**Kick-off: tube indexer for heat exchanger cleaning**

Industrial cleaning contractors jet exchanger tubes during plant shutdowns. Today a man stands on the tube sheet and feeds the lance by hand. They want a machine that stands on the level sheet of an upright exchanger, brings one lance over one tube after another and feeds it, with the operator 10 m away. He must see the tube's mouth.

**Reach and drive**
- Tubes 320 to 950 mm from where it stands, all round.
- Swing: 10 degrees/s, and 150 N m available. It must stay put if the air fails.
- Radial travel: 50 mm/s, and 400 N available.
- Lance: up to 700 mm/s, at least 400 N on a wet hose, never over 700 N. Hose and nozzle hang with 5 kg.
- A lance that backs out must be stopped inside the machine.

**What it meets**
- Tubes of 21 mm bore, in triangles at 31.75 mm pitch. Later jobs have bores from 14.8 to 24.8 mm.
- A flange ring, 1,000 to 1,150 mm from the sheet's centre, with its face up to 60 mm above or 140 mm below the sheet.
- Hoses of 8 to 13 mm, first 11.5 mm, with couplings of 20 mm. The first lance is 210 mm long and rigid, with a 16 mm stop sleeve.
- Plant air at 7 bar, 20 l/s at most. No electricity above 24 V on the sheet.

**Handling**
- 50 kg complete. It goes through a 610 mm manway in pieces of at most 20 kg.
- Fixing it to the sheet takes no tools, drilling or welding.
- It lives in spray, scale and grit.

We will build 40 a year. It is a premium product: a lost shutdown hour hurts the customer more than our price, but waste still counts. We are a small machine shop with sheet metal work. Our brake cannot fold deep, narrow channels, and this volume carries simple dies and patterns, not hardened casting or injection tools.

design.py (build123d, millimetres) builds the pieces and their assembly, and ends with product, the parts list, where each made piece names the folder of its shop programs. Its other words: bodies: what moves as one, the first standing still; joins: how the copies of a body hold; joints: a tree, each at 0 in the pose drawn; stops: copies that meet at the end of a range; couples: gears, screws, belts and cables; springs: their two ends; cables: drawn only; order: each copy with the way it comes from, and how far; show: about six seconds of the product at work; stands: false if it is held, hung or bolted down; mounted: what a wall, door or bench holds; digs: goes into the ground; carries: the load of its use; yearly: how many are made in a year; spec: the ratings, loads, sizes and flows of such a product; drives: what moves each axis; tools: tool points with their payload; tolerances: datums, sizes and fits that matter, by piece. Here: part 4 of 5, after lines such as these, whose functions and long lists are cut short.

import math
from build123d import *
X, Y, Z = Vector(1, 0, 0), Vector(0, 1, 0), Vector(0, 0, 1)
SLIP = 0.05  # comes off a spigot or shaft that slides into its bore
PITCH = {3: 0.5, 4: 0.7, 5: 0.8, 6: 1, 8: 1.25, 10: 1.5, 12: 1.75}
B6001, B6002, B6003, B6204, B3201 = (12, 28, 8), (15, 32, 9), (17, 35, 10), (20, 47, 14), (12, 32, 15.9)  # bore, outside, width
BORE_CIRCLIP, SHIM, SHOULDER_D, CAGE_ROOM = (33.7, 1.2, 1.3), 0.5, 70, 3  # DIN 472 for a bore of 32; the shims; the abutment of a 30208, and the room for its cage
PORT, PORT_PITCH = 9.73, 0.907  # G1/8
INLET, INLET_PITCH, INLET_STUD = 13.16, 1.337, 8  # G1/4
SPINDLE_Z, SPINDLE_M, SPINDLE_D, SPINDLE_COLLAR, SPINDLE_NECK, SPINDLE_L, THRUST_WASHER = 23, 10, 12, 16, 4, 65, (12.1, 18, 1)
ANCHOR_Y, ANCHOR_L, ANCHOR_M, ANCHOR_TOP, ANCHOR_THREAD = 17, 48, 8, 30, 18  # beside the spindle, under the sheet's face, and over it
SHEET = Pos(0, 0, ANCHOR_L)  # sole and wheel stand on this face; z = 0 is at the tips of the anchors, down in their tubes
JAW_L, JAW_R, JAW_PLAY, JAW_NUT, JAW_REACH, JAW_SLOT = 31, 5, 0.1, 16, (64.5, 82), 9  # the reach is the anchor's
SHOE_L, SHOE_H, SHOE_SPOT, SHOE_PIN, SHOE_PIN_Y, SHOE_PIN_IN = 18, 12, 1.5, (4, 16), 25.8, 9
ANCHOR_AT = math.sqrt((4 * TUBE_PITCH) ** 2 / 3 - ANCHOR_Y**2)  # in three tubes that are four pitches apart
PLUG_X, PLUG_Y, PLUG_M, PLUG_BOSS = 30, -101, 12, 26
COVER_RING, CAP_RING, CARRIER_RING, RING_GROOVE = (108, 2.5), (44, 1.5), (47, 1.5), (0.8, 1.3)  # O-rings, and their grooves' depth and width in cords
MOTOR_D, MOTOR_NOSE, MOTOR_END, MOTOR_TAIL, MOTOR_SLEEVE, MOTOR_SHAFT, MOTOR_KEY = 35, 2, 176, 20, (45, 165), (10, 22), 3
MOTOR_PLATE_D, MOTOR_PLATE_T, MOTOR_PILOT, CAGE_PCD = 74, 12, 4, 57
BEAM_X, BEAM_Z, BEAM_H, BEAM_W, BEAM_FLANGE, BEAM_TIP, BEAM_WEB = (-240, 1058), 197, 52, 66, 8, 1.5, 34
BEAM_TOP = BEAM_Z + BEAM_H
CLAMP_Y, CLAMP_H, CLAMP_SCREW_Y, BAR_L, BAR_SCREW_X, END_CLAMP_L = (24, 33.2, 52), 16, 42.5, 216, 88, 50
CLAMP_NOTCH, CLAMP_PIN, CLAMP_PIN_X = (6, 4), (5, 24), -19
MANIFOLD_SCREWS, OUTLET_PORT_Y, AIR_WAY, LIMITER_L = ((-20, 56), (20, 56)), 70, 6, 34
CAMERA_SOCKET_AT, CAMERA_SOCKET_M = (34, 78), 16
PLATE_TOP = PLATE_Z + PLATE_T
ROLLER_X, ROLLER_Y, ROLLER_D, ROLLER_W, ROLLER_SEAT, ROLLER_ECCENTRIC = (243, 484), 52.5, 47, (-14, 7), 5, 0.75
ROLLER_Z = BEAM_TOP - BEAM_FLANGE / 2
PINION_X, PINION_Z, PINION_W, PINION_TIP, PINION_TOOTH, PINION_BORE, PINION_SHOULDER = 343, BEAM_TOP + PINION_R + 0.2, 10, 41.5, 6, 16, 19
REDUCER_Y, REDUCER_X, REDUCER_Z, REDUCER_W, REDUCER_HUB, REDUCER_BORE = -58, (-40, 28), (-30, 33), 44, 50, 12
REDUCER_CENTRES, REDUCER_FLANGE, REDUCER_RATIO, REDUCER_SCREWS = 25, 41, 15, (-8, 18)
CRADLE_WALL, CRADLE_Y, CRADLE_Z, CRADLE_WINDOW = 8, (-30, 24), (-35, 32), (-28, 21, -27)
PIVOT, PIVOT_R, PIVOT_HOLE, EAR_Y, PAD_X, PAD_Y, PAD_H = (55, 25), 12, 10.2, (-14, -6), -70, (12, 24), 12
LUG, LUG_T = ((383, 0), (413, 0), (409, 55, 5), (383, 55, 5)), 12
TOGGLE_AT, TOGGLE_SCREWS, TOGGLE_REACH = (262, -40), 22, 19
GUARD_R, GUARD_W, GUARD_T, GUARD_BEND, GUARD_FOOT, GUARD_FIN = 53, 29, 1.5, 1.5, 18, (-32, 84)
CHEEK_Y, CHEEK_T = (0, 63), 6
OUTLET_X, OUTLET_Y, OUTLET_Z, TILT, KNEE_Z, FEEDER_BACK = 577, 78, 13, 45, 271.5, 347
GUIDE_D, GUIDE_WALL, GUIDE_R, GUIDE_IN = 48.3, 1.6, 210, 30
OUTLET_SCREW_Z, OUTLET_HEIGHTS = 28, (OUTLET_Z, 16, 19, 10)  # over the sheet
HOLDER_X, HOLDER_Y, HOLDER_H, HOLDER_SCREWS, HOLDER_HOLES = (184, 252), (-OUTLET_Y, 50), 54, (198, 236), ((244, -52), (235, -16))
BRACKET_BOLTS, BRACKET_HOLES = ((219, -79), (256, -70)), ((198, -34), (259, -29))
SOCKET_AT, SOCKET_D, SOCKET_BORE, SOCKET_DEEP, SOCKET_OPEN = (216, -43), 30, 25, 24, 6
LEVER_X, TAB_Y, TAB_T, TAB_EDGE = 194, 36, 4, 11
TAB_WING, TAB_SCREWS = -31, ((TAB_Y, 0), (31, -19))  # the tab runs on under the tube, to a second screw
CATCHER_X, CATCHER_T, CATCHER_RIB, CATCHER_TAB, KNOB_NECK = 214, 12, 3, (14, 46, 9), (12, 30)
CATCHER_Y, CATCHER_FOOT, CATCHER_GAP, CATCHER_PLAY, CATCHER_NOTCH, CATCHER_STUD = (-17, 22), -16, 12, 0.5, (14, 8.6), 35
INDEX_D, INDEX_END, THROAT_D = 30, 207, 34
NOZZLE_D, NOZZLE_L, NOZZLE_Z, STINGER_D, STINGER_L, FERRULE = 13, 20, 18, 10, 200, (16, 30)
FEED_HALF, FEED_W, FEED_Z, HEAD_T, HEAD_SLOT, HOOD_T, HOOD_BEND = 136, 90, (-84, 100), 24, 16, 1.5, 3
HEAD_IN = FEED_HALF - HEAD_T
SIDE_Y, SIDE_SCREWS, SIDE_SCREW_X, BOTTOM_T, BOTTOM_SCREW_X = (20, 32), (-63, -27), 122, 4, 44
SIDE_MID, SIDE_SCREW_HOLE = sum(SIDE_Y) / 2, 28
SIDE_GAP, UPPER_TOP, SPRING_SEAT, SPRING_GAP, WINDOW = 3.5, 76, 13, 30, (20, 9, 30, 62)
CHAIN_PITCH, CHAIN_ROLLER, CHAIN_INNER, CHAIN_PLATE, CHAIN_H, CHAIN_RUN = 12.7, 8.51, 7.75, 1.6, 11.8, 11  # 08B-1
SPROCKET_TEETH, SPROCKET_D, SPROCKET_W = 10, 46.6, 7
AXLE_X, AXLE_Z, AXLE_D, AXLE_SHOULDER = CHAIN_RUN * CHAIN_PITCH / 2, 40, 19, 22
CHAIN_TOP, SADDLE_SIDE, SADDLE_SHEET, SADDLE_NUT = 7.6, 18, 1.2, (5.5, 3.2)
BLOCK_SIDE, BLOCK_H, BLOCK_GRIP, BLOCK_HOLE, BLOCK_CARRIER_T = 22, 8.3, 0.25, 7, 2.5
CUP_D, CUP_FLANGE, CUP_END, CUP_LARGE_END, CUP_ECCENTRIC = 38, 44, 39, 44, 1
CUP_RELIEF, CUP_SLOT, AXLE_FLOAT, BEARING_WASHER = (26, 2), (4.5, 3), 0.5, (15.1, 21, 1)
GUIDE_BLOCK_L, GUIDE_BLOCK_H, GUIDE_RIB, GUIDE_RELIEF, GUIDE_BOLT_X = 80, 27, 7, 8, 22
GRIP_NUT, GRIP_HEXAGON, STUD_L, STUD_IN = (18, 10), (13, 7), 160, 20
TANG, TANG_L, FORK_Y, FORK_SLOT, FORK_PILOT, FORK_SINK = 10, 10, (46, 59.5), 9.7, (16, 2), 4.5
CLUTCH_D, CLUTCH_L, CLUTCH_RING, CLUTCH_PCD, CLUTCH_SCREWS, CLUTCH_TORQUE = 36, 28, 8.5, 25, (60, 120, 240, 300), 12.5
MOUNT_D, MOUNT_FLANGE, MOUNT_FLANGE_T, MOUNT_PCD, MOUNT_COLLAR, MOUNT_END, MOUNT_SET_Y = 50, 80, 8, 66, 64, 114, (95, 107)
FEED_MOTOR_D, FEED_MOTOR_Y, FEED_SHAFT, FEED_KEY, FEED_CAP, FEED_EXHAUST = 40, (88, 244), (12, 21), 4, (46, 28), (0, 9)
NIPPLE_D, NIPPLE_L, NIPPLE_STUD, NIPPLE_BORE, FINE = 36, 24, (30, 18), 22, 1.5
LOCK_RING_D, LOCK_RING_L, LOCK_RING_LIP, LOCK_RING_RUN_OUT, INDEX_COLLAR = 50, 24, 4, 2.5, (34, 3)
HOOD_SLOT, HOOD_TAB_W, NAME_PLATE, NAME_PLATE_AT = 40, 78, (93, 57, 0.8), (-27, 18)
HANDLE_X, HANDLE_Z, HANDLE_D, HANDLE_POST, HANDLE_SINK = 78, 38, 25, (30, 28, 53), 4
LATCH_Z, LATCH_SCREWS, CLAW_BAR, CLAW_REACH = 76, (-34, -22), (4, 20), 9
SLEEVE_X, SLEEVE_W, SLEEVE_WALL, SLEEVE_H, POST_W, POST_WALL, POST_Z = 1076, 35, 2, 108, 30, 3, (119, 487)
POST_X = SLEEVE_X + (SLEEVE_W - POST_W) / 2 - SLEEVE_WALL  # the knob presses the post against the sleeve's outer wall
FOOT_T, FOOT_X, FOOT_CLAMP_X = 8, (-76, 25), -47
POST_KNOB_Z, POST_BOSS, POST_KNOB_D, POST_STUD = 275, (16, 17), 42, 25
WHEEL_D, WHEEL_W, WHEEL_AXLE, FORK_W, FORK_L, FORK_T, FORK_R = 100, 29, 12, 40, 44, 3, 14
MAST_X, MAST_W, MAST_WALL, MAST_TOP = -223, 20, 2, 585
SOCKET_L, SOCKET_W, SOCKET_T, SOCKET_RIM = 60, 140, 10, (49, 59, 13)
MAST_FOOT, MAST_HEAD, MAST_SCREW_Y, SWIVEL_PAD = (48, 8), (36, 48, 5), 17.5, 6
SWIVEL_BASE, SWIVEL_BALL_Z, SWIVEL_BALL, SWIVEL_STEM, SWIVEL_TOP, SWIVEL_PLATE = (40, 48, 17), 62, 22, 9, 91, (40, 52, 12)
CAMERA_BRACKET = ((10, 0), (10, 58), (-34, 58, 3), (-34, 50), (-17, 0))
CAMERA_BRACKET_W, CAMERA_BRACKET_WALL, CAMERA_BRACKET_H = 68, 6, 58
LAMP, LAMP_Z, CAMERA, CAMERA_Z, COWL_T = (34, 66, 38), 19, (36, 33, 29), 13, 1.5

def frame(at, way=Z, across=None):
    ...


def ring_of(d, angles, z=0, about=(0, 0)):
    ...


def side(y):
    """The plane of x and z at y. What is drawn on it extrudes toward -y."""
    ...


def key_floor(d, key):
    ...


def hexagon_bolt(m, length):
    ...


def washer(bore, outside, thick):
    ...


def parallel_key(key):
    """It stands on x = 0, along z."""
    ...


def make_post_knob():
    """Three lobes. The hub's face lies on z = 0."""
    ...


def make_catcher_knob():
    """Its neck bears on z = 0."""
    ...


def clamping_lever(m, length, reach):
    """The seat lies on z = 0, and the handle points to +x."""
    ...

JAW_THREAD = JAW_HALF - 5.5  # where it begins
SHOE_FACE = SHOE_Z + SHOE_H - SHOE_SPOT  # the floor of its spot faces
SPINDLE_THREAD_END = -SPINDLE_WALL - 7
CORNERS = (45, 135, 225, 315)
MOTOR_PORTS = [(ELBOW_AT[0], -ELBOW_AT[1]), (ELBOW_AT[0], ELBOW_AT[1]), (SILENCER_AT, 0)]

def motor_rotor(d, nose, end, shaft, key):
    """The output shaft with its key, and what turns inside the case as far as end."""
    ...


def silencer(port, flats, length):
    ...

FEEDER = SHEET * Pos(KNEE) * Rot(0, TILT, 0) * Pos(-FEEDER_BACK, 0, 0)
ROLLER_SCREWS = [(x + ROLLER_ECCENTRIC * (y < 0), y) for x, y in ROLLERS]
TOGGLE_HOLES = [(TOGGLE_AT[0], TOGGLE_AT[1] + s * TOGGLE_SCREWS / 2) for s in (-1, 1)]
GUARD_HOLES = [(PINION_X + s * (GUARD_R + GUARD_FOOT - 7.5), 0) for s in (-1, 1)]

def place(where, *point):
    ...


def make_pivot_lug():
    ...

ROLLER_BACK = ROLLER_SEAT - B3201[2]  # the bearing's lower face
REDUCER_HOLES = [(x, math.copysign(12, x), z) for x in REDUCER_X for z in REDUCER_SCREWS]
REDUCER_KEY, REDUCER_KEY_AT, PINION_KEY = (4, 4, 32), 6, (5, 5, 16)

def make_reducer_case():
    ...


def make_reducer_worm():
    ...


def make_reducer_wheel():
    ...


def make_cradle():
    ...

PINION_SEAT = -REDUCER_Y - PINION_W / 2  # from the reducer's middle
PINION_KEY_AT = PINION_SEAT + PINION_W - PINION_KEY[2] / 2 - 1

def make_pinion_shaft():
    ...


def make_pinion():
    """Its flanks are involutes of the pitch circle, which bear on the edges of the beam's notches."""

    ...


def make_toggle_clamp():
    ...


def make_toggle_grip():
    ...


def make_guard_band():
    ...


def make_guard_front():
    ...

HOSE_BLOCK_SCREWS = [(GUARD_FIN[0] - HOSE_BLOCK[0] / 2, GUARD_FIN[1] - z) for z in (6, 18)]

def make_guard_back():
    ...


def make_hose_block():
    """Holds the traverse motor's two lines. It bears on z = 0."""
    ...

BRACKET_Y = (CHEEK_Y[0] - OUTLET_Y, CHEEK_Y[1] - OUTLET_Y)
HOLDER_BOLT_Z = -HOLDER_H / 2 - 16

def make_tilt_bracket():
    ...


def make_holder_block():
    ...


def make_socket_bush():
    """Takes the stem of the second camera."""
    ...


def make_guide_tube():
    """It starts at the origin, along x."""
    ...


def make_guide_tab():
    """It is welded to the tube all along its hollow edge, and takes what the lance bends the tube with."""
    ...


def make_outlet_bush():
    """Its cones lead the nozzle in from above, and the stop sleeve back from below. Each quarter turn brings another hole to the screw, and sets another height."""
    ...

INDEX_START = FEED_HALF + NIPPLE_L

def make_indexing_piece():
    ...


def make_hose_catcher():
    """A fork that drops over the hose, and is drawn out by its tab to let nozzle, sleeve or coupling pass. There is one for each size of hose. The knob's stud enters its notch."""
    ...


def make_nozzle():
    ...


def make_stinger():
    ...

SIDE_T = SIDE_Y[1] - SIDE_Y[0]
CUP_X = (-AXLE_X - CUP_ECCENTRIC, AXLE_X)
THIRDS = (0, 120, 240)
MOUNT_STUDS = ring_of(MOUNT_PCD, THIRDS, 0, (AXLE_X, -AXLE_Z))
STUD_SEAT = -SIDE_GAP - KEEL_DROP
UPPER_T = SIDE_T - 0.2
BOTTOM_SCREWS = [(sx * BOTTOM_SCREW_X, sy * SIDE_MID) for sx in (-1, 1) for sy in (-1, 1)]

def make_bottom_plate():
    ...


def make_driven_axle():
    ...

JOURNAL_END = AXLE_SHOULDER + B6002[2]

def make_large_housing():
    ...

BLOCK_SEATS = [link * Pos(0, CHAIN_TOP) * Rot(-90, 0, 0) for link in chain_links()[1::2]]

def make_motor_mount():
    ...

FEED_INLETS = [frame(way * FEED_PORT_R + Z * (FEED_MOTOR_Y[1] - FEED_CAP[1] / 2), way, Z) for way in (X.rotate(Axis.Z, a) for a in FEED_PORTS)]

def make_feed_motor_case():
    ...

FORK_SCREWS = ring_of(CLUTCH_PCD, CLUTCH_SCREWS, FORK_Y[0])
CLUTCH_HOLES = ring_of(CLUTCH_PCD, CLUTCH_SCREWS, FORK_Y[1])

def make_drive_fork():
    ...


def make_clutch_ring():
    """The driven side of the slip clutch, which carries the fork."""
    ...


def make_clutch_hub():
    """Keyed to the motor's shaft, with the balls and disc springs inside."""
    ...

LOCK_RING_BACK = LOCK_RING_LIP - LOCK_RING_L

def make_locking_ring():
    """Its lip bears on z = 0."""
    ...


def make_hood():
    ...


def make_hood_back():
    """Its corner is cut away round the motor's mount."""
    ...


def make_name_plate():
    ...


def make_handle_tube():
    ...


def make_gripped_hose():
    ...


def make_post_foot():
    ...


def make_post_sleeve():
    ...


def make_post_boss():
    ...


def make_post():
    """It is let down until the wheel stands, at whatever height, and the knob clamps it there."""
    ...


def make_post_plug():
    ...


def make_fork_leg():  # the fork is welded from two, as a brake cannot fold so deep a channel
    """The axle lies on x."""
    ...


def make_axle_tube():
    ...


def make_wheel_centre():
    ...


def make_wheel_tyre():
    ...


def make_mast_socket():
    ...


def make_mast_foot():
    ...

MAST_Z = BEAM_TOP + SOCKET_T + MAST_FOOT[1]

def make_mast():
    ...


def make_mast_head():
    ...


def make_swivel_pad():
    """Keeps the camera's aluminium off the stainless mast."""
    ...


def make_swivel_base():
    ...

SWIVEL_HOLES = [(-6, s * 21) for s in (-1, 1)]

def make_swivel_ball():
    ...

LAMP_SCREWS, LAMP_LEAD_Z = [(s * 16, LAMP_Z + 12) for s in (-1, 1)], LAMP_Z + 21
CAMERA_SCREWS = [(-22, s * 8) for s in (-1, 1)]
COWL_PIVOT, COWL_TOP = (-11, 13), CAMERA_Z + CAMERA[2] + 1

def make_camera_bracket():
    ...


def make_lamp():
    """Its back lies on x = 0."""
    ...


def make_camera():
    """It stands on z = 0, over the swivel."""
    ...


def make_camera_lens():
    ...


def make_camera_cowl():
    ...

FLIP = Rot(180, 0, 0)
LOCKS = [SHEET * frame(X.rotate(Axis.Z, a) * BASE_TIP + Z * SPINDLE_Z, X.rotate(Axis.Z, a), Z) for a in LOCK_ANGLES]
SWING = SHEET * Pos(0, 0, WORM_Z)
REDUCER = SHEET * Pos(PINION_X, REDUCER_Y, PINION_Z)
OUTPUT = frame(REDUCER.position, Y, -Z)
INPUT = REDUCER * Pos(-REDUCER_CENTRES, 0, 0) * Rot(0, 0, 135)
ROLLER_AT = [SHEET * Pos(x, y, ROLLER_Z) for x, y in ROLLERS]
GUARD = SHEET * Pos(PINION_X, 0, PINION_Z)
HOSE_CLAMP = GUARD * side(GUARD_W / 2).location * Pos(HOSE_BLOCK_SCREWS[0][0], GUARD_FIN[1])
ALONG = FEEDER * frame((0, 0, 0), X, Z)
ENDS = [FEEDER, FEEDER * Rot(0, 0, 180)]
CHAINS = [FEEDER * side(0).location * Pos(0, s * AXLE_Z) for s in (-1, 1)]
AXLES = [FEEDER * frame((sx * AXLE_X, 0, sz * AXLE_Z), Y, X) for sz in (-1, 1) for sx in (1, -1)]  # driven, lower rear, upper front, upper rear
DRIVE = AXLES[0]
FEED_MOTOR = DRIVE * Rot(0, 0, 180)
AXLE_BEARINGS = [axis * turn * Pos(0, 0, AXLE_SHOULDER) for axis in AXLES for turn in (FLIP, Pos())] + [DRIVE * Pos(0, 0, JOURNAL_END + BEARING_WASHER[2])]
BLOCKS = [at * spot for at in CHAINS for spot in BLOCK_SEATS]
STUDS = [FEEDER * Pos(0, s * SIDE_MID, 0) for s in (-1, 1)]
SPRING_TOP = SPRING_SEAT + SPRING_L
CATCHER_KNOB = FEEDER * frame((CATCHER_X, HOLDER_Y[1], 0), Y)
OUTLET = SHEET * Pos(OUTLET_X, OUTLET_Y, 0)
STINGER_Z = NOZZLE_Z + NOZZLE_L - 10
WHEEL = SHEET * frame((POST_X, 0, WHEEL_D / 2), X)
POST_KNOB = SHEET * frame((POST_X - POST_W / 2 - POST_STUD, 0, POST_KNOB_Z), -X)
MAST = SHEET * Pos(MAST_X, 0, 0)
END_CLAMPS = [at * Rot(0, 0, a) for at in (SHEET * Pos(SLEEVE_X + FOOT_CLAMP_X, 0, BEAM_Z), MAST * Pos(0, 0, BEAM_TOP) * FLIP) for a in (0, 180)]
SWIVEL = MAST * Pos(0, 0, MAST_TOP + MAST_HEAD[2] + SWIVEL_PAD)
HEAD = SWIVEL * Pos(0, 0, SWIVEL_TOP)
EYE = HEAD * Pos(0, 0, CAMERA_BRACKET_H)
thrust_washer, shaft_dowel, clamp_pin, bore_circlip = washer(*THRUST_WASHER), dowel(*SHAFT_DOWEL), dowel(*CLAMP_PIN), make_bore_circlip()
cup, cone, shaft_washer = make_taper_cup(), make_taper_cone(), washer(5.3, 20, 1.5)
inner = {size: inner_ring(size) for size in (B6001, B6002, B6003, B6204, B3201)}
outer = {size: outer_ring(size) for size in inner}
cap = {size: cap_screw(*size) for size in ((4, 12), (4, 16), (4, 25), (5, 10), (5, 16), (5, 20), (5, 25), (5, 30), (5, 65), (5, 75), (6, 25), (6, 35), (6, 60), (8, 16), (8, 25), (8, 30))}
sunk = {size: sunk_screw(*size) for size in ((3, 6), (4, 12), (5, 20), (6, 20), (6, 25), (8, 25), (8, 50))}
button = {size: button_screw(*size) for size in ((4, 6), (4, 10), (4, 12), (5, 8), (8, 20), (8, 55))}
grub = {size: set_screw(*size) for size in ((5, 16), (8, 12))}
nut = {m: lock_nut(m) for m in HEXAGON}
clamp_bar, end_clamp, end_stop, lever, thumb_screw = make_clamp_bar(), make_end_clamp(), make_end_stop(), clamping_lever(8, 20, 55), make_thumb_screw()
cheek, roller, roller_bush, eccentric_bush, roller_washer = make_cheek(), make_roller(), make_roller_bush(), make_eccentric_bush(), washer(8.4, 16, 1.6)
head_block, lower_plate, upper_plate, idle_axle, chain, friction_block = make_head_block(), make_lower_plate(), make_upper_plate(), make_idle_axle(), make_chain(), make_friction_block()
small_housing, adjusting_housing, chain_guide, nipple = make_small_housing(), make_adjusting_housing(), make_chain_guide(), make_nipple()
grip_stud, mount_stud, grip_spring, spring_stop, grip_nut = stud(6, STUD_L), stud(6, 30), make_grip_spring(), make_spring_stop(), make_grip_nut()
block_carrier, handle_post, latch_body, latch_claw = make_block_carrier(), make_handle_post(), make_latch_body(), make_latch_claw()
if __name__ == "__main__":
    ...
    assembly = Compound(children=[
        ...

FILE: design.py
        SHEET * Pos(0, 0, PLATE_TOP) * side(REDUCER_Y + EAR_Y[1] + LUG_T).location * make_pivot_lug(),  # Pivot lug-1
        *[SHEET * Pos(0, 0, PLATE_TOP) * side(y).location * cheek for y in (CHEEK_Y[0], CHEEK_Y[1] + CHEEK_T)],  # Cheek
        *[at * roller for at in ROLLER_AT],  # Roller
        *[at * Pos(0, 0, ROLLER_BACK) * inner[B3201] for at in ROLLER_AT],  # Roller bearing inner
        *[at * Pos(0, 0, ROLLER_BACK) * outer[B3201] for at in ROLLER_AT],  # Roller bearing outer
        *[at * Pos(0, 0, ROLLER_BACK - BORE_CIRCLIP[1]) * bore_circlip for at in ROLLER_AT],  # Roller circlip
        *[at * Pos(0, 0, ROLLER_SEAT) * eccentric_bush for at in ROLLER_AT[:2]],  # Eccentric bush
        *[at * Pos(0, 0, ROLLER_SEAT) * roller_bush for at in ROLLER_AT[2:]],  # Roller bush
        *[SHEET * Pos(x, y, PLATE_TOP) * sunk[8, 50] for x, y in ROLLER_SCREWS],  # Roller screw
        *[SHEET * Pos(x, y, ROLLER_Z + ROLLER_BACK) * FLIP * roller_washer for x, y in ROLLER_SCREWS],  # Roller washer
        *[SHEET * Pos(x, y, ROLLER_Z + ROLLER_BACK - 1.6) * Rot(180, 0, 30) * nut[8] for x, y in ROLLER_SCREWS],  # Roller nut
        REDUCER * make_cradle(),  # Cradle-1
        REDUCER * make_reducer_case(),  # Reducer case-1
        INPUT * make_reducer_worm(),  # Reducer worm-1
        OUTPUT * make_reducer_wheel(),  # Reducer wheel-1
        *[REDUCER * frame((x + math.copysign(CRADLE_WALL, x), y, z), X * x) * cap[5, 16] for x, y, z in REDUCER_HOLES],  # Cradle screw
        REDUCER * frame((PIVOT[0], EAR_Y[0], PIVOT[1]), -Y) * hexagon_bolt(10, 35),  # Pivot bolt-1
        REDUCER * frame((PIVOT[0], EAR_Y[1] + LUG_T, PIVOT[1]), Y) * nut[10],  # Pivot nut-1
        OUTPUT * make_pinion_shaft(),  # Pinion shaft-1
        OUTPUT * Pos(key_floor(REDUCER_BORE, REDUCER_KEY), 0, REDUCER_KEY_AT) * parallel_key(REDUCER_KEY),  # Reducer key-1
        OUTPUT * Pos(key_floor(PINION_BORE, PINION_KEY), 0, PINION_KEY_AT) * parallel_key(PINION_KEY),  # Pinion key-1

        OUTPUT * Pos(0, 0, PINION_SEAT) * make_pinion(),  # Pinion-1
        *[OUTPUT * at * shaft_washer for at in (Pos(0, 0, -REDUCER_HUB / 2 - 0.2) * FLIP, Pos(0, 0, PINION_SEAT + PINION_W))],  # Shaft washer
        *[OUTPUT * at * Pos(0, 0, 1.5) * cap[5, 10] for at in (Pos(0, 0, -REDUCER_HUB / 2 - 0.2) * FLIP, Pos(0, 0, PINION_SEAT + PINION_W))],  # End screw
        SHEET * Pos(*TOGGLE_AT, PLATE_TOP) * make_toggle_clamp(),  # Toggle clamp-1
        SHEET * Pos(*TOGGLE_AT, PLATE_TOP) * make_toggle_grip(),  # Toggle grip-1
        *[SHEET * Pos(x, y, PLATE_TOP + 2) * cap[5, 10] for x, y in TOGGLE_HOLES],  # Toggle screw
        GUARD * make_guard_band(),  # Guard band-1
        GUARD * side(-GUARD_W / 2).location * make_guard_front(),  # Guard front-1
        GUARD * side(GUARD_W / 2 + 2 * GUARD_T).location * make_guard_back(),  # Guard back-1
        *[SHEET * Pos(x, y, PLATE_TOP + GUARD_T) * cap[5, 10] for x, y in GUARD_HOLES],  # Guard screw
        HOSE_CLAMP * make_hose_block(),  # Hose block-1
        *[GUARD * frame((x, GUARD_W / 2 + 2 * GUARD_T, z), Y) * button[4, 12] for x, z in HOSE_BLOCK_SCREWS],  # Hose block screw
        FEEDER * make_tilt_bracket(),  # Tilt bracket-1
        *[FEEDER * frame((x, y + s * CHEEK_T, z), s * Y) * button[8, 20] for y, s in zip(BRACKET_Y, (-1, 1)) for x, z in BRACKET_BOLTS],  # Cheek screw
        FEEDER * make_holder_block(),  # Holder block-1
        *[FEEDER * Pos(x, sum(BRACKET_Y) / 2, HOLDER_BOLT_Z) * FLIP * cap[8, 30] for x in HOLDER_SCREWS],  # Holder screw
        FEEDER * Pos(*SOCKET_AT, HOLDER_H / 2) * make_socket_bush(),  # Socket bush-1
        FEEDER * frame((LEVER_X, 1.5 - INDEX_D / 2 - 70, 0), -Y, X.rotate(Axis.Y, 13)) * clamping_lever(8, 70, 55),  # Holder lever-1
        CATCHER_KNOB * make_catcher_knob(),  # Catcher knob-1
        FEEDER * frame((CATCHER_X - CATCHER_T / 2, 0, 0), X, Y) * make_hose_catcher(),  # Hose catcher-1
        FEEDER * Pos(HOLDER_X[1] - GUIDE_IN, 0, 0) * make_guide_tube(),  # Guide tube-1
        FEEDER * frame((HOLDER_X[1], 0, 0), X, Y) * make_guide_tab(),  # Guide tab-1
        *[FEEDER * frame((HOLDER_X[1] + TAB_T, *at), X) * cap[8, 16] for at in TAB_SCREWS],  # Tab screw
        OUTLET * Pos(0, 0, OUTLET_Z) * make_outlet_bush(),  # Outlet bush-1
        OUTLET * frame((0, GUIDE_D / 2, OUTLET_SCREW_Z), Y) * button[4, 6],  # Outlet screw-1
        OUTLET * Pos(0, 0, NOZZLE_Z) * make_nozzle(),  # Nozzle-1
        OUTLET * Pos(0, 0, STINGER_Z) * make_stinger(),  # Stinger-1
        ALONG * make_indexing_piece(),  # Indexing piece-1
        ALONG * Pos(0, 0, INDEX_START + INDEX_COLLAR[1]) * make_locking_ring(),  # Locking ring-1
        *[end * frame((FEED_HALF, 0, 0), X, Z) * nipple for end in ENDS],  # Nipple
        *[end * Pos(HEAD_IN, 0, 0) * head_block for end in ENDS],  # Head block
        *[FEEDER * side(y).location * lower_plate for y in (-SIDE_Y[0], SIDE_Y[1])],  # Lower plate
        *[FEEDER * side(y).location * upper_plate for y in (-SIDE_Y[0], SIDE_Y[0] + UPPER_T)],  # Upper plate
        *[FEEDER * frame((x, s * FEED_W / 2, z), s * Y) * sunk[6, 25] for s in (-1, 1) for x in (-SIDE_SCREW_X, SIDE_SCREW_X) for z in SIDE_SCREWS],  # Side screw
        FEEDER * Pos(0, 0, FEED_Z[0]) * make_bottom_plate(),  # Bottom plate-1
        *[FEEDER * Pos(x, y, FEED_Z[0]) * FLIP * sunk[4, 12] for x, y in BOTTOM_SCREWS],  # Bottom screw
        DRIVE * make_driven_axle(),  # Driven axle-1
        *[at * idle_axle for at in AXLES[1:]],  # Idle axle
        *[at * inner[B6002] for at in AXLE_BEARINGS],  # Axle bearing inner
        *[at * outer[B6002] for at in AXLE_BEARINGS],  # Axle bearing outer
        DRIVE * Pos(0, 0, JOURNAL_END) * washer(*BEARING_WASHER),  # Bearing washer-1
        *[at * small_housing for at in (DRIVE * FLIP, AXLES[2] * FLIP, AXLES[2])],  # Small housing
        DRIVE * make_large_housing(),  # Large housing-1
        *[at * Pos(-CUP_ECCENTRIC, 0, 0) * turn * adjusting_housing for at in AXLES[1::2] for turn in (FLIP, Pos())],  # Adjusting housing
        *[FEEDER * frame((CUP_X[0], sy * y, sz * (AXLE_Z + (CUP_D - SLIP) / 2 + 16)), sz * Z) * grub[5, 16] for sz, y in ((-1, SIDE_MID), (1, SIDE_Y[0] + UPPER_T / 2)) for sy in (-1, 1)],  # Adjusting screw
        *[at * chain for at in CHAINS],  # Chain
        *[at * block_carrier for at in BLOCKS],  # Block carrier
        *[at * friction_block for at in BLOCKS],  # Friction block
        *[at * Pos(0, 0, BLOCK_CARRIER_T) * sunk[3, 6] for at in BLOCKS],  # Block screw
        *[at * chain_guide for at in CHAINS],  # Chain guide
        *[at * Pos(s * GUIDE_BOLT_X, 0, SIDE_Y[0] + t) * cap[5, 75] for at, t in zip(CHAINS, (SIDE_T, UPPER_T)) for s in (-1, 1)],  # Guide bolt
        *[at * Pos(s * GUIDE_BOLT_X, 0, -SIDE_Y[0] - t) * FLIP * nut[5] for at, t in zip(CHAINS, (SIDE_T, UPPER_T)) for s in (-1, 1)],  # Guide nut
        ALONG * make_gripped_hose(),  # Lance hose-1
        *[at * Pos(0, 0, STUD_SEAT - STUD_IN + STUD_L) * grip_stud for at in STUDS],  # Grip stud
        *[at * Pos(0, 0, SPRING_SEAT) * grip_spring for at in STUDS],  # Grip spring
        *[at * Pos(0, 0, SPRING_TOP) * spring_stop for at in STUDS],  # Spring stop
        *[at * Pos(0, 0, SPRING_TOP + 3) * grip_nut for at in STUDS],  # Grip nut
        DRIVE * make_drive_fork(),  # Drive fork-1
        *[DRIVE * Pos(at) * Pos(0, 0, FORK_SINK) * FLIP * cap[4, 16] for at in FORK_SCREWS],  # Fork screw
        DRIVE * make_clutch_ring(),  # Clutch ring-1
        DRIVE * make_clutch_hub(),  # Clutch hub-1
        DRIVE * make_motor_mount(),  # Motor mount-1
        *[DRIVE * Pos(at) * mount_stud for at in ring_of(MOUNT_PCD, THIRDS, SIDE_Y[0] + 30)],  # Mount stud
        *[DRIVE * Pos(at) * nut[6] for at in ring_of(MOUNT_PCD, THIRDS, SIDE_Y[1] + MOUNT_FLANGE_T)],  # Mount nut
        FEED_MOTOR * make_feed_motor_case(),  # Feed motor case-1
        DRIVE * motor_rotor(FEED_MOTOR_D, FEED_MOTOR_Y[0], FEED_MOTOR_Y[1] - FEED_CAP[1], FEED_SHAFT, FEED_KEY),  # Feed motor rotor-1
        *[DRIVE * frame(way * ((FEED_MOTOR_D - SLIP) / 2 + 12) + Z * y, way) * grub[8, 12] for way in (X, Y) for y in MOUNT_SET_Y],  # Mount set screw
        FEED_MOTOR * Pos(*FEED_EXHAUST, FEED_MOTOR_Y[1]) * silencer(INLET, 16, 28),  # Feed silencer-1
        FEEDER * make_hood(),  # Hood-1
        FEEDER * side(FEED_W / 2).location * make_hood_back(),  # Hood back-1
        FEEDER * side(-FEED_W / 2).location * Pos(NAME_PLATE_AT) * make_name_plate(),  # Name plate-1
        *[end * Pos(HANDLE_X, 0, FEED_Z[1]) * handle_post for end in ENDS],  # Handle post
        ALONG * Pos(FEED_Z[1] + HANDLE_Z, 0, 0) * make_handle_tube(),  # Handle tube-1
        *[end * Pos(HANDLE_X, 0, FEED_Z[1] + HANDLE_POST[2] - HANDLE_SINK) * cap[6, 60] for end in ENDS],  # Handle screw
        *[end * Pos(HANDLE_X, 0, FEED_Z[1] - HOOD_T) * FLIP * nut[6] for end in ENDS],  # Handle nut
        *[end * Pos(FEED_HALF, 0, LATCH_Z) * latch_body for end in ENDS],  # Latch body
        *[end * Pos(FEED_HALF, 0, LATCH_Z) * latch_claw for end in ENDS],  # Latch claw
        *[end * frame((FEED_HALF + 1.5, 0, LATCH_Z + z), X) * button[4, 10] for end in ENDS for z in LATCH_SCREWS],  # Latch screw
        SHEET * Pos(SLEEVE_X, 0, BEAM_Z - FOOT_T) * make_post_foot(),  # Post foot-1
        SHEET * Pos(SLEEVE_X, 0, BEAM_Z) * make_post_sleeve(),  # Post sleeve-1
        SHEET * frame((SLEEVE_X - SLEEVE_W / 2, 0, POST_KNOB_Z), -X) * make_post_boss(),  # Post boss-1
        POST_KNOB * make_post_knob(),  # Post knob-1
        *[at * end_clamp for at in END_CLAMPS],  # End clamp
        *[at * Pos(CLAMP_PIN_X, CLAMP_SCREW_Y, CLAMP_H - CLAMP_PIN[1]) * clamp_pin for at in END_CLAMPS],  # Clamp pin
        *[SHEET * Pos(SLEEVE_X + FOOT_CLAMP_X, s * CLAMP_SCREW_Y, BEAM_Z - FOOT_T) * Rot(0, 0, 160 + 35 * s) * Rot(0, 0, 20 * (s < 0)) * FLIP * lever for s in (-1, 1)],  # Foot lever
        SHEET * Pos(POST_X, 0, POST_Z[0]) * make_post(),  # Post-1
        SHEET * Pos(POST_X, 0, POST_Z[1]) * make_post_plug(),  # Post plug-1
        *[Pos(WHEEL.position) * Rot(0, 0, a) * make_fork_leg() for a in (0, 180)],  # Fork leg
        WHEEL * make_axle_tube(),  # Axle tube-1
        WHEEL * make_wheel_centre(),  # Wheel centre-1
        WHEEL * make_wheel_tyre(),  # Wheel tyre-1
        WHEEL * Pos(0, 0, FORK_W / 2) * button[8, 55],  # Wheel bolt-1
        WHEEL * Pos(0, 0, -FORK_W / 2) * FLIP * nut[8],  # Wheel nut-1
        MAST * Pos(0, 0, BEAM_TOP) * make_mast_socket(),  # Mast socket-1
        *[MAST * Pos(0, s * CLAMP_SCREW_Y, BEAM_TOP + SOCKET_T) * thumb_screw for s in (-1, 1)],  # Thumb screw
        MAST * Pos(0, 0, BEAM_TOP + SOCKET_T) * make_mast_foot(),  # Mast foot-1
        *[MAST * Pos(0, s * MAST_SCREW_Y, MAST_Z) * cap[5, 16] for s in (-1, 1)],  # Mast screw
        MAST * Pos(0, 0, MAST_Z) * make_mast(),  # Mast-1
        MAST * Pos(0, 0, MAST_TOP) * make_mast_head(),  # Mast head-1
        SWIVEL * Pos(0, 0, -SWIVEL_PAD) * make_swivel_pad(),  # Swivel pad-1
        SWIVEL * make_swivel_base(),  # Swivel base-1
        SWIVEL * make_swivel_ball(),  # Swivel ball-1
        *[MAST * Pos(0, s * MAST_SCREW_Y, MAST_TOP) * FLIP * cap[5, 20] for s in (-1, 1)],  # Swivel screw
        HEAD * make_camera_bracket(),  # Camera bracket-1
        *[HEAD * Pos(x, y, CAMERA_BRACKET_WALL) * cap[5, 16] for x, y in SWIVEL_HOLES],  # Bracket screw
        HEAD * Pos(CAMERA_BRACKET[0][0], 0, LAMP_Z) * make_lamp(),  # Lamp-1
        *[HEAD * frame((CAMERA_BRACKET[0][0] - CAMERA_BRACKET_WALL, y, z), -X) * cap[4, 12] for y, z in LAMP_SCREWS],  # Lamp screw
        EYE * make_camera(),  # Camera-1
        EYE * frame((CAMERA[0] - 13.5, 0, CAMERA_Z + CAMERA[2] / 2), X) * make_camera_lens(),  # Camera lens-1
        *[EYE * Pos(x, y, -CAMERA_BRACKET_WALL) * FLIP * cap[4, 12] for x, y in CAMERA_SCREWS],  # Camera screw
        EYE * make_camera_cowl(),  # Camera cowl-1
        *[EYE * frame((COWL_PIVOT[0], s * (CAMERA[1] / 2 + COWL_T), COWL_PIVOT[1]), s * Y) * button[5, 8] for s in (-1, 1)],  # Cowl screw
    ])

AL, SHEET_AL, STAINLESS, HARD_STAINLESS = "aluminium 6061-T6", "aluminium 5052-H32", "stainless steel 304", "stainless steel 420"
BLUE, ORANGE, GREY, STEEL = "#2f7ad0 paint", "#f08a1c paint", "#8a8a88 paint", "stainless steel"
ANODISED, ANODISED_GREY, ANODISED_DARK, ANODISED_BLACK = "#c9c9c9 anodised", "#8a8a88 anodised", "#4a4a4a anodised", "#262626 anodised"


def made(name, material, finish, **more):
    return {name: {"folder": name.lower().replace(" ", "_"), "material": material, "finish": finish, **more}}


def unit(bought, material, finish, grams, **more):
    return {"bought": bought, "material": material, "finish": finish, "grams": grams, **more}


def standard(bought, *names):
    return {name: {"bought": bought, "finish": STEEL} for name in names}


def thread(male, d, start, end, pitch=None):
    return {"male": male, "d": d, "pitch": pitch or PITCH[d], "from": list(start), "to": list(end)}


def holes(d, depth, spots, way, pitch=None):
    return [thread(False, d, spot, Vector(spot) + way * depth, pitch) for spot in spots]


def stem(d, length, pitch=None):
    return [thread(True, d, (0, 0, 0), (0, 0, -length), pitch)]


INDEX_MOTOR = "reversible geared vane air motor, 35 mm, 0.11 kW, 450 rpm free, 9.3 N m at stall, 6.3 bar"
FEED_AIR_MOTOR = "reversible geared vane air motor, 40 mm, 0.38 kW, 450 rpm free, 32 N m at stall, 6.3 bar"
SLIP_CLUTCH = f"ball-detent slip clutch, both ways, set and sealed at {CLUTCH_TORQUE} N m, {CLUTCH_D} x {CLUTCH_L}, bore 12 with keyway, stainless"
WORM_REDUCER = "worm reducer, size 025, 15 : 1, hollow shaft 12, 16 N m running, 32 N m at stall"
TOGGLE, LATCH, HANDLE = "upright toggle clamp with release catch, 1000 N", "stainless claw latch, 300 N", "tubular handle, 156 mm centres"
SWIVEL_UNIT, CAMERA_UNIT, WHEEL_UNIT = "ball swivel with clamping screw, 22 mm ball", "sealed camera 12 V 2 W, IP68", "polyamide wheel 100 x 29, plain bore 12, 125 kg"

# Screws are A2-70. Those that turn or shake go in with threadlocker: end screws, block screws, set screws, studs, nipples, and the screws of the motors' cages.
PIECES = {
    **made("Base", AL, ANODISED_GREY),
    **made("Sole plate", SHEET_AL, ANODISED_GREY),
    **made("Anchor jaw", HARD_STAINLESS, STEEL, threads=holes(SPINDLE_M, JAW_NUT, [(JAW_THREAD, 0, SPINDLE_Z)], -X)),
    **made("Lock spindle", STAINLESS, STEEL, threads=[thread(True, SPINDLE_M, (0, 0, -SPINDLE_L), (0, 0, SPINDLE_THREAD_END))]),
    **made("Swing shaft", STAINLESS, STEEL),
    **made("Cup shim", STAINLESS, STEEL),
    **made("Swing housing", "aluminium A356", BLUE),
    **made("Bottom cover", AL, BLUE),
    **made("Worm shaft", "case-hardening steel 16MnCr5", "ground steel"),
    **made("End cap", AL, BLUE),
    **made("Seal carrier", AL, "aluminium"),
    **made("Spur gear", "alloy steel 42CrMo4", "steel"),
    **made("Pre stage housing", "aluminium A356", BLUE),
    **made("Spur pinion", "alloy steel 42CrMo4", "steel"),
    **made("Pinion spacer", AL, "aluminium"),
    **made("Motor adapter", AL, ANODISED),
    **made("Motor plate", AL, ANODISED),
    **made("Guard rod", "aluminium 7075-T6", ANODISED),
    **made("Guard ring", STAINLESS, STEEL),
    **made("Saddle", SHEET_AL, ORANGE),
    **made("Arm manifold", AL, ANODISED_DARK),
    **made("Clamp bar", AL, ANODISED_DARK),
    **made("Beam", "aluminium 6063-T6", "#b9b9b9 anodised"),
    **made("End stop", AL, ANODISED),
    **made("Carriage plate", SHEET_AL, ORANGE),
    **made("Pivot lug", SHEET_AL, ORANGE),
    **made("Cheek", SHEET_AL, ORANGE),
    **made("Roller", "acetal (POM)", "white plastic"),
    **made("Eccentric bush", STAINLESS, STEEL),
    **made("Roller bush", STAINLESS, STEEL),
    **made("Cradle", AL, "#77777a anodised"),
    **made("Pinion shaft", HARD_STAINLESS, STEEL),
    **made("Pinion", STAINLESS, STEEL),
    **made("Guard band", STAINLESS, GREY),
    **made("Guard front", STAINLESS, GREY),
    **made("Guard back", STAINLESS, GREY),
    **made("Hose block", "acetal (POM)", "#e8672c plastic"),
    **made("Tilt bracket", AL, "#343434 anodised"),
    **made("Holder block", AL, ANODISED_DARK),
    **made("Socket bush", STAINLESS, STEEL),
    **made("Hose catcher", STAINLESS, STEEL),
    **made("Guide tube", STAINLESS, "#9c9c9c paint"),
    **made("Guide tab", STAINLESS, "#9c9c9c paint"),
    **made("Outlet bush", STAINLESS, STEEL),
    **made("Indexing piece", STAINLESS, STEEL),
    **made("Locking ring", AL, ANODISED_DARK, threads=holes(NIPPLE_D, -LOCK_RING_RUN_OUT - LOCK_RING_BACK, [(0, 0, LOCK_RING_BACK)], Z, FINE)),
    **made("Nipple", STAINLESS, STEEL, threads=[thread(True, NIPPLE_STUD[0], (0, 0, -NIPPLE_STUD[1]), (0, 0, -3), FINE), thread(True, NIPPLE_D, (0, 0, 6), (0, 0, NIPPLE_L), FINE)]),
    **made("Head block", AL, ANODISED_BLACK, threads=holes(NIPPLE_STUD[0], HEAD_T, [(0, 0, 0)], X, FINE)),
    **made("Lower plate", AL, ANODISED, threads=holes(6, SIDE_T, MOUNT_STUDS, Z)),
    **made("Upper plate", AL, ANODISED),
    **made("Bottom plate", SHEET_AL, ANODISED_BLACK),
    **made("Driven axle", STAINLESS, STEEL),
    **made("Idle axle", STAINLESS, STEEL),
    **made("Small housing", AL, ANODISED),
    **made("Large housing", AL, ANODISED),
    **made("Adjusting housing", AL, ANODISED),
    **made("Friction block", "rubber NBR", "black rubber"),
    **made("Chain guide", "acetal (POM)", "white plastic"),
    **made("Grip spring", "spring steel", "zinc steel"),
    **made("Spring stop", "brass C360", "brass"),
    **made("Grip nut", "brass C360", "nickel"),
    **made("Drive fork", STAINLESS, STEEL),
    **made("Motor mount", AL, ANODISED),
    **made("Hood", STAINLESS, "#62625f paint"),
    **made("Hood back", STAINLESS, "#62625f paint"),
    **made("Name plate", STAINLESS, STEEL),
    **made("Post foot", STAINLESS, "#9a9a9a paint"),
    **made("Post sleeve", STAINLESS, "#9a9a9a paint"),
    **made("Post boss", STAINLESS, "#9a9a9a paint"),
    **made("End clamp", AL, ANODISED),
    **made("Post", STAINLESS, "#9a9a9a paint"),
    **made("Fork leg", STAINLESS, "#9a9a9a paint"),
    **made("Axle tube", STAINLESS, STEEL),
    **made("Mast socket", AL, "#9a9a9a anodised"),
    **made("Mast foot", STAINLESS, "#9a9a9a paint"),
    **made("Mast", STAINLESS, "#9a9a9a paint"),
    **made("Mast head", STAINLESS, "#9a9a9a paint"),
    **made("Camera bracket", "ASA", "#f08a1c plastic"),
    **made("Camera cowl", STAINLESS, STEEL),
    **made("Swivel pad", "acetal (POM)", "white plastic"),
    **made("Carriage manifold", AL, ANODISED_DARK),
    **made("Block carrier", STAINLESS, STEEL),
    **made("Worm shim", STAINLESS, STEEL),
    **made("Anchor shoe", "phosphor bronze", "bronze", threads=holes(ANCHOR_M, SHOE_H - SHOE_SPOT, [(0, ANCHOR_Y, SHOE_FACE)], -Z)),
    **made("Anchor pin", HARD_STAINLESS, STEEL, threads=[thread(True, ANCHOR_M, (0, 0, ANCHOR_TOP), (0, 0, ANCHOR_TOP - ANCHOR_THREAD))]),
    **made("Anchor collet", HARD_STAINLESS, STEEL),
    **standard("ISO4762 M4x12", "Lamp screw", "Camera screw"),
    **standard("ISO4762 M4x16", "Fork screw"),
    **standard("ISO4762 M4x25", "Motor clamp screw"),
    **standard("ISO4762 M5x10", "End screw", "Toggle screw", "Guard screw"),
    **standard("ISO4762 M5x16", "Cover screw", "Cradle screw", "Mast screw", "Bracket screw"),
    **standard("ISO4762 M5x20", "Flange screw", "Swivel screw"),
    **standard("ISO4762 M5x25", "Manifold screw"),
    **standard("ISO4762 M5x30", "Cap screw"),
    **standard("ISO4762 M5x65", "Adapter screw"),
    **standard("ISO4762 M5x75", "Guide bolt"),
    **standard("ISO4762 M6x25", "Pre stage screw"),
    **standard("ISO4762 M6x35", "Stop screw"),
    **standard("ISO4762 M6x60", "Handle screw"),
    **standard("ISO4762 M8x16", "Tab screw"),
    **standard("ISO4762 M8x25", "Shaft screw", "Bar screw"),
    **standard("ISO4762 M8x30", "Holder screw"),
    **standard("ISO10642 M3x6", "Block screw"),
    **standard("ISO10642 M4x12", "Bottom screw"),
    **standard("ISO10642 M5x20", "Rod screw", "Ring screw"),
    **standard("ISO10642 M6x20", "Sole screw"),
    **standard("ISO10642 M6x25", "Side screw"),
    **standard("ISO10642 M8x25", "Saddle screw"),
    **standard("ISO10642 M8x50", "Roller screw"),
    **standard("ISO7380 M4x6", "Outlet screw"),
    **standard("ISO7380 M4x10", "Latch screw"),
    **standard("ISO7380 M4x12", "Hose block screw"),
    **standard("ISO7380 M5x8", "Cowl screw"),
    **standard("ISO7380 M8x20", "Cheek screw"),
    **standard("ISO7380 M8x55", "Wheel bolt"),
    **standard("ISO4017 M10x35", "Pivot bolt"),
    **standard("ISO4026 M5x16", "Adjusting screw"),
    **standard("ISO4026 M8x12", "Mount set screw"),
    **standard("ISO7040 M5", "Guide nut"),
    **standard("ISO7040 M6", "Mount nut", "Handle nut"),
    **standard("ISO7040 M8", "Roller nut", "Wheel nut"),
    **standard("ISO7040 M10", "Pivot nut"),
    **standard("ISO7089 M8", "Roller washer", "Anchor washer"),
    **standard(f"ROD M6x{STUD_L}", "Grip stud"),
    **standard("ROD M6x30", "Mount stud"),
    **standard("ISO2338 3x12", "Knob pin"),
    **standard("ISO2338 4x16", "Shoe dowel"),
    **standard("ISO2338 5x24", "Clamp pin"),
    **standard("ISO2338 8x16", "Shaft dowel"),
    **standard("DIN6799 9", "Spindle clip"),
    **standard("BEARING 6204", "Worm bearing inner", "Worm bearing outer"),
    **standard("BEARING 6001", "Tail bearing inner", "Tail bearing outer"),
    **standard("BEARING 6003", "Pinion bearing inner", "Pinion bearing outer"),
    **standard("BEARING 6002", "Axle bearing inner", "Axle bearing outer"),
    **{name: {"bought": f"ORING {bore}x{cord}", "material": "rubber NBR"} for name, (bore, cord) in (("Cover ring", COVER_RING), ("Cap ring", CAP_RING), ("Carrier ring", CARRIER_RING))},
    "Worm wheel": unit("throated worm wheel, module 2, 50 teeth, single start, right hand, CuSn12Ni, bore 40 with keyway", "bronze", "bronze", 1130),
    "Bearing washer": unit("support washer 15 x 21 x 1, stainless, DIN 988", "stainless steel", STEEL, 1.3),
    "Thrust washer": unit("thrust washer 12 x 18 x 1, bronze", "bronze", "bronze", 1.2),
    "Anchor cushion": unit("rubber washer 8 x 16 x 2, nbr, 70 Shore A", "rubber", "black rubber", 0.4),
    "Roller circlip": unit("bore circlip DIN 472 32 x 1.2, stainless", "stainless steel", STEEL, 2.3),
    "Roller bearing inner": unit("double-row ball bearing 3201-2RS, stainless, 12 x 32 x 15.9", "stainless steel", STEEL, 17),
    "Roller bearing outer": unit("double-row ball bearing 3201-2RS, stainless, 12 x 32 x 15.9", "stainless steel", STEEL, 41),
    "Taper cup": unit("taper roller bearing 30208, 40 x 80 x 19.75", "bearing steel 100Cr6", "ground steel", 140),
    "Taper cone": unit("taper roller bearing 30208, 40 x 80 x 19.75", "bearing steel 100Cr6", "ground steel", 280),
    "Lower seal": unit("rotary shaft seal 45 x 62 x 8, type A, nbr", "rubber", "black rubber", 24),
    "Upper seal": unit("rotary shaft seal 40 x 62 x 7, type A, nbr", "rubber", "black rubber", 26),
    "Worm seal": unit("rotary shaft seal 20 x 35 x 7, type A, nbr", "rubber", "black rubber", 10),
    "Shaft circlip": unit("shaft circlip DIN 471 40 x 1.75", "spring steel", "blackened steel", 6),
    "Gear circlip": unit("shaft circlip DIN 471 14 x 1", "spring steel", "blackened steel", 0.6),
    "Pinion circlip": unit("shaft circlip DIN 471 17 x 1", "spring steel", "blackened steel", 0.8),
    "Wheel key": unit("parallel key DIN6885 A 12 x 8 x 36", "steel C45", "steel", 25),
    "Spur key": unit("parallel key DIN6885 A 5 x 5 x 10", "steel C45", "steel", 1.8),
    "Pinion key": unit("parallel key DIN6885 A 5 x 5 x 16, stainless", "stainless steel", STEEL, 2.9),
    "Reducer key": unit("parallel key DIN6885 A 4 x 4 x 32", "steel C45", "steel", 3.9),
    "Shaft washer": unit("large washer 5.3 x 20 x 1.5, A2", "stainless steel", STEEL, 3.4),
    "Grease plug": unit("screw plug DIN908 M12x1.5, with captive seal", "steel", BLUE, 13, threads=stem(PLUG_M, 12, FINE)),
    "Lock knob": unit("stainless star knob 34, bore 8 H7, with cross hole", "stainless steel", "chrome", 60),
    "Post knob": unit(f"three-lobed knob {POST_KNOB_D}, M8x{POST_STUD} stud", "pa6", "#3a3a3a plastic", 30, threads=stem(8, POST_STUD)),
    "Catcher knob": unit(f"stainless star knob 25 with long neck, M8x{CATCHER_STUD} stud", "stainless steel", "chrome", 70, threads=stem(8, CATCHER_STUD)),
    "Saddle lever": unit("adjustable clamping lever M8 x 20, lever 55 mm, red", "zinc die casting", "#b01818 paint", 75, threads=stem(8, 20)),
    "Foot lever": unit("adjustable clamping lever M8 x 20, lever 55 mm, stainless", "stainless steel", STEEL, 85, threads=stem(8, 20)),
    "Holder lever": unit("adjustable clamping lever M8 x 70, lever 55 mm, stainless", "stainless steel", STEEL, 105, threads=stem(8, 70)),
    "Thumb screw": unit("knurled thumb screw M8x25, stainless", "stainless steel", STEEL, 35, threads=stem(8, 25)),
    "Air plug": unit("coupling plug DN 7.8, G1/4, 16 bar", "stainless steel", STEEL, 20, threads=stem(INLET, INLET_STUD, INLET_PITCH)),
    "Pressure limiter": unit("in-line air regulator G1/4, preset and sealed at 2 bar, with return valve, 10 bar", "aluminium", "aluminium", 25,
                             threads=stem(INLET, INLET_STUD, INLET_PITCH) + holes(INLET, INLET_STUD + 2, [(0, 0, LIMITER_L)], -Z, INLET_PITCH)),
    "Camera socket": unit("M12 panel socket, 4 poles, 30 V 4 A, IP68, M16x1.5, with moulded lead", "nickel-plated brass", "nickel", 25, threads=stem(CAMERA_SOCKET_M, 15, FINE)),
    "Air motor case": unit(INDEX_MOTOR, "stainless steel", "#d6d6d6 paint", 380, threads=holes(PORT, 9, [(x, y, MOTOR_END) for x, y in MOTOR_PORTS], -Z, PORT_PITCH)),
    "Air motor sleeve": unit(INDEX_MOTOR, "steel", "#262626 paint", 90),
    "Air motor rotor": unit(INDEX_MOTOR, "steel", "steel", 280),
    "Feed motor case": unit(FEED_AIR_MOTOR, "stainless steel", "#cfcfd2 paint", 800, threads=holes(INLET, 7, [(*FEED_EXHAUST, FEED_MOTOR_Y[1])], -Z, INLET_PITCH) + [
        thread(False, INLET, at.position, place(at, 0, 0, -INLET_STUD - 2), INLET_PITCH) for at in FEED_INLETS]),
    "Feed motor rotor": unit(FEED_AIR_MOTOR, "steel", "steel", 550),
    "Clutch hub": unit(SLIP_CLUTCH, "stainless steel", STEEL, 125),
    "Clutch ring": unit(SLIP_CLUTCH, "stainless steel", STEEL, 50, threads=holes(4, CLUTCH_RING, CLUTCH_HOLES, Z)),
    "Elbow": unit("swivelling L-union G1/8 for 6 mm air line, 10 bar", "nickel-plated brass", "nickel", 14, threads=stem(PORT, 6, PORT_PITCH)),
    "Silencer": unit("sintered bronze silencer G1/8, short", "bronze", "brass", 8, threads=stem(PORT, 6, PORT_PITCH)),

    "Feed silencer": unit("sintered bronze silencer G1/4", "bronze", "brass", 18, threads=stem(INLET, 6, INLET_PITCH)),
    "Reducer case": unit(WORM_REDUCER, "aluminium", "#2a55c8 paint", 450, threads=holes(5, 10, ring_of(CAGE_PCD, CORNERS, REDUCER_FLANGE, (-REDUCER_CENTRES, 0)), -Z) + holes(5, 9, REDUCER_HOLES[:2], X) + holes(5, 9, REDUCER_HOLES[2:], -X)),
    "Reducer worm": unit(WORM_REDUCER, "steel", "ground steel", 70),
    "Reducer wheel": unit(WORM_REDUCER, "bronze", "bronze", 190),
    "Toggle clamp": unit(TOGGLE, "stainless steel", STEEL, 110),
    "Toggle grip": unit(TOGGLE, "pvc", "#c81410 plastic", 6),
    "Chain": unit("stainless roller chain 08B-1, 32 pitches, with a tapped saddle on each outer link", "stainless steel", STEEL, 370,
                  threads=[thread(False, 3, at.position, place(at, 0, 0, -SADDLE_NUT[1])) for at in BLOCK_SEATS]),
    "Lance hose": unit("water-jetting hose 6/2, 11.5 mm, 1000 bar", "rubber", "#23324a rubber", 55),
    "Stinger": unit("stinger 200 mm, 1000 bar, with crimped stop sleeve", "stainless steel", STEEL, 115, threads=[thread(True, STINGER_D, (0, 0, 0), (0, 0, 10), 1)]),
    "Nozzle": unit("tube-cleaning nozzle 13 mm, 1000 bar", "stainless steel", STEEL, 14, threads=holes(STINGER_D, 10, [(0, 0, NOZZLE_L)], -Z, 1)),
    "Handle post": unit(HANDLE, "pa6", "#2b2b2b plastic", 45),
    "Handle tube": unit(HANDLE, "aluminium", "#dcdcdc paint", 48),
    "Latch body": unit(LATCH, "stainless steel", "chrome", 20),
    "Latch claw": unit(LATCH, "stainless steel", "chrome", 6),
    "Post plug": unit("tube end plug for tube 30 x 30 x 3", "ldpe", "#333333 plastic", 5),
    "Wheel centre": unit(WHEEL_UNIT, "pa6", "#484848 plastic", 110),
    "Wheel tyre": unit(WHEEL_UNIT, "pa6", "white plastic", 85),
    "Swivel base": unit(SWIVEL_UNIT, "aluminium", "black plastic", 130, threads=holes(5, 13, [(0, s * MAST_SCREW_Y, 0) for s in (-1, 1)], Z)),
    "Swivel ball": unit(SWIVEL_UNIT, "aluminium", "black plastic", 80, threads=holes(5, SWIVEL_PLATE[2], [(x, y, SWIVEL_TOP) for x, y in SWIVEL_HOLES], -Z)),
    "Lamp": unit("sealed twin LED lamp 12 V 4 W, IP68", "aluminium", "#c4c6c6 paint", 150, threads=holes(4, 9, [(0, y, z - LAMP_Z) for y, z in LAMP_SCREWS], X)),
    "Camera": unit(CAMERA_UNIT, "aluminium", "black plastic", 110, threads=holes(4, 9, [(x, y, 0) for x, y in CAMERA_SCREWS], Z) + [t for s in (-1, 1) for t in holes(5, 8, [(COWL_PIVOT[0], s * CAMERA[1] / 2, COWL_PIVOT[1])], -s * Y)]),
    "Camera lens": unit(CAMERA_UNIT, "glass", "#c8c8c8 plastic", 1),
}


def copies(*kinds):
    """Each kind is "Name" for its only copy, "Name 4" for the first four, or "Name 5-8"."""
    names = []
    for kind in kinds:
        name, _, span = kind.rpartition(" ") if kind[-1].isdigit() else (kind, "", "1")
        first, _, last = span.rpartition("-")
        names += [f"{name}-{k}" for k in range(int(first or 1), int(last) + 1)]
    return names


def xyz(point):
    return [round(v, 3) for v in Vector(point)]


def way_of(where, axis=Z):
    return place(where, *axis) - where.position


FEED_X, FEED_UP = way_of(FEEDER, X), way_of(FEEDER)
RADIAL = [way_of(at) for at in LOCKS]
AXLE_NAMES = ("feed axle", "lower rear axle", "upper front axle", "upper rear axle")


def cage(k):
    """The copies of indexing motor k that stand still."""
    return [f"{name}-{k}" for name in ("Motor plate", "Air motor case", "Air motor sleeve", "Guard ring", "Silencer", "Motor clamp screw")] + copies(
        f"Elbow {2 * k - 1}-{2 * k}", *[f"{name} {4 * k - 3}-{4 * k}" for name in ("Guard rod", "Rod screw", "Ring screw")])


BODIES = {
    "base": copies("Base"),
    **{f"jaw {k}": [f"{name}-{k}" for name in ("Anchor jaw", "Anchor shoe", "Shoe dowel", "Anchor pin", "Anchor collet", "Anchor cushion", "Anchor washer")] for k in (1, 2, 3)},
    **{f"lock {k}": [f"Lock spindle-{k}", f"Spindle clip-{k}", f"Lock knob-{k}", f"Knob pin-{k}"] for k in (1, 2, 3)},
    "arm": cage(1) + copies(
        "Swing housing", "Taper cup 2", "Bottom cover", "Cover ring", "Cover screw 6", "Lower seal", "Upper seal", "Grease plug", "Worm bearing outer 2", "End cap", "Cap screw 4", "Seal carrier",
        "Worm seal", "Tail bearing outer", "Pre stage housing", "Pre stage screw 4", "Pinion bearing outer 2", "Motor adapter", "Adapter screw 3", "Saddle", "Saddle screw 4", "Clamp bar 2",
        "Bar screw 2", "Saddle lever 2", "Beam", "End stop 2", "Stop screw 4", "Post foot", "Post sleeve", "Post boss", "End clamp 4", "Foot lever 2", "Mast socket", "Thumb screw 2",
        "Mast foot", "Mast screw 2", "Mast", "Mast head", "Swivel base", "Swivel screw 2", "Cup shim", "Cap ring", "Carrier ring", "Worm shim", "Swivel pad", "Clamp pin 4",
        "Arm manifold", "Manifold screw 2", "Pressure limiter 2", "Air plug 2", "Elbow 5-6", "Camera socket"),
    "worm": copies("Worm shaft", "Worm bearing inner 2", "Spur key", "Spur gear", "Gear circlip", "Tail bearing inner"),
    "swing rotor": copies("Air motor rotor", "Spur pinion", "Pinion bearing inner 2", "Pinion spacer", "Pinion circlip"),
    "carriage": cage(2) + copies(
        "Carriage plate", "Pivot lug", "Cheek 2", "Roller bearing inner 4", "Eccentric bush 2", "Roller bush 2", "Roller screw 4", "Roller washer 4", "Roller nut 4", "Cradle", "Reducer case",
        "Cradle screw 4", "Flange screw 3", "Pivot bolt", "Pivot nut", "Toggle clamp", "Toggle grip", "Toggle screw 2", "Guard band", "Guard front", "Guard back", "Guard screw 2", "Hose block",
        "Hose block screw 2", "Tilt bracket", "Cheek screw 4", "Holder block", "Holder screw 2", "Socket bush", "Holder lever", "Guide tube", "Guide tab",
        "Tab screw 2", "Outlet bush", "Outlet screw", "Indexing piece", "Locking ring", "Nipple 2", "Head block 2", "Lower plate 2", "Side screw 8", "Bottom plate", "Bottom screw 4", "Axle bearing outer 4",
        "Axle bearing outer 9-9", "Small housing", "Large housing", "Adjusting housing 2", "Adjusting screw 2", "Chain", "Block carrier 16", "Friction block 16", "Block screw 16", "Chain guide", "Guide bolt 2", "Guide nut 2",
        "Grip stud 2", "Grip spring 2", "Spring stop 2", "Grip nut 2", "Motor mount", "Mount stud 3", "Mount nut 3", "Feed motor case", "Mount set screw 4",
        "Carriage manifold", "Manifold screw 3-4", "Pressure limiter 3-4", "Air plug 3-6", "Elbow 7-8",
        "Feed silencer", "Hood", "Hood back", "Name plate", "Handle post 2", "Handle tube", "Handle screw 2", "Handle nut 2", "Latch body 2", "Latch claw 2", "Latch screw 4"),
    **{f"roller {k}": [f"Roller-{k}", f"Roller bearing outer-{k}", f"Roller circlip-{k}"] for k in (1, 2, 3, 4)},
    "pinion": copies("Pinion", "Pinion shaft", "Reducer wheel", "Reducer key", "Pinion key", "Shaft washer 2", "End screw 2"),
    "traverse rotor": copies("Air motor rotor 2-2", "Reducer worm"),
    "upper half": copies("Upper plate 2", "Small housing 2-3", "Adjusting housing 3-4", "Adjusting screw 3-4", "Axle bearing outer 5-8", "Chain 2-2", "Chain guide 2-2", "Guide bolt 3-4", "Guide nut 3-4",
                         "Block carrier 17-32", "Friction block 17-32", "Block screw 17-32"),
    AXLE_NAMES[0]: copies("Driven axle", "Axle bearing inner 2", "Axle bearing inner 9-9", "Bearing washer", "Drive fork", "Fork screw 4", "Clutch ring", "Clutch hub", "Feed motor rotor"),
    **{AXLE_NAMES[k]: copies(f"Idle axle {k}-{k}", f"Axle bearing inner {2 * k + 1}-{2 * k + 2}") for k in (1, 2, 3)},
    "hose": copies("Lance hose"),
    "catcher": copies("Hose catcher"),
    "catcher knob": copies("Catcher knob"),
    "lance": copies("Stinger", "Nozzle"),
    "post": copies("Post", "Post plug", "Fork leg 2", "Axle tube", "Wheel bolt", "Wheel nut"),
    "post knob": copies("Post knob"),
    "wheel": copies("Wheel centre", "Wheel tyre"),
    "camera": copies("Swivel ball", "Camera bracket", "Bracket screw 2", "Lamp", "Lamp screw 2", "Camera", "Camera lens", "Camera screw 2", "Camera cowl", "Cowl screw 2"),
}


def joined(how, *pairs):
    """Each pair is two kinds, copy by copy, or several copies on one."""
    return [[a, b, how] for ones, others in pairs for a, b in zip(copies(ones), copies(others) * len(copies(ones)))]


JOINS = [
    *joined("weld", ("Pivot lug", "Carriage plate"), ("Cheek 2", "Carriage plate"), ("Guard front", "Guard band"), ("Guard back", "Guard band"), ("Guide tab", "Guide tube"), ("Hood back", "Hood"), ("Post sleeve", "Post foot"),
            ("Post boss", "Post sleeve"), ("Fork leg 2", "Post"), ("Fork leg", "Fork leg 2-2"), ("Mast", "Mast foot"), ("Mast head", "Mast")),
    *joined("press", ("Knob pin 3", "Lock spindle 3"), ("Shaft dowel 2", "Base"), ("Shoe dowel 3", "Anchor shoe 3"), ("Taper cone 2", "Swing shaft"), ("Taper cup", "Bottom cover"), ("Taper cup 2-2", "Swing housing"), ("Lower seal", "Bottom cover"), ("Upper seal", "Swing housing"),
            ("Worm seal", "Seal carrier"), ("Worm bearing inner 2", "Worm shaft"), ("Tail bearing inner", "Worm shaft"), ("Pinion bearing inner 2", "Spur pinion"), ("Roller bearing outer 4", "Roller 4"),
            ("Socket bush", "Holder block"), ("Post plug", "Post"), ("Clamp pin 4", "End clamp 4"),
            ("Axle bearing inner 2", "Driven axle"), ("Axle bearing inner 9-9", "Driven axle"), *[(f"Axle bearing inner {2 * k + 1}-{2 * k + 2}", f"Idle axle {k}-{k}") for k in (1, 2, 3)]),
    *joined("snap", ("Spindle clip 3", "Lock spindle 3"), ("Shaft circlip", "Swing shaft"), ("Gear circlip", "Worm shaft"), ("Pinion circlip", "Spur pinion"), ("Roller circlip 4", "Roller 4")),
    *joined("clamp", ("Motor plate 2", "Air motor case 2")),
    *joined("overmould", ("Friction block 32", "Block carrier 32")),
    *joined("glue", ("Small housing", "Lower plate"), ("Large housing", "Lower plate 2-2"), ("Small housing 2-3", "Upper plate 2"), ("Name plate", "Hood")),
]


def joint(name, kind, on, at, axis, moves=None, **more):
    return {"name": name, "type": kind, "on": on, "moves": moves or name, "at": xyz(at), "axis": xyz(axis), **more}


JAW_RANGE, JAW_PER_DEGREE = [end - ANCHOR_AT for end in JAW_REACH], -PITCH[SPINDLE_M] / 360
FEED_PER_DEGREE = SPROCKET_TEETH * CHAIN_PITCH / 360
LANCE_REACH, LANCE_HANGS = 6000, place(OUTLET, 0, 0, STINGER_Z + STINGER_L + 20)
POST_LIFT = BEAM_Z - FOOT_T - POST_Z[0]
KNOB_TURN = 360 / PITCH[8]  # degrees a millimetre

JOINTS = [
    joint("swing", "hinge", "base", SWING.position, Z, "arm", range=[-180, 180]),
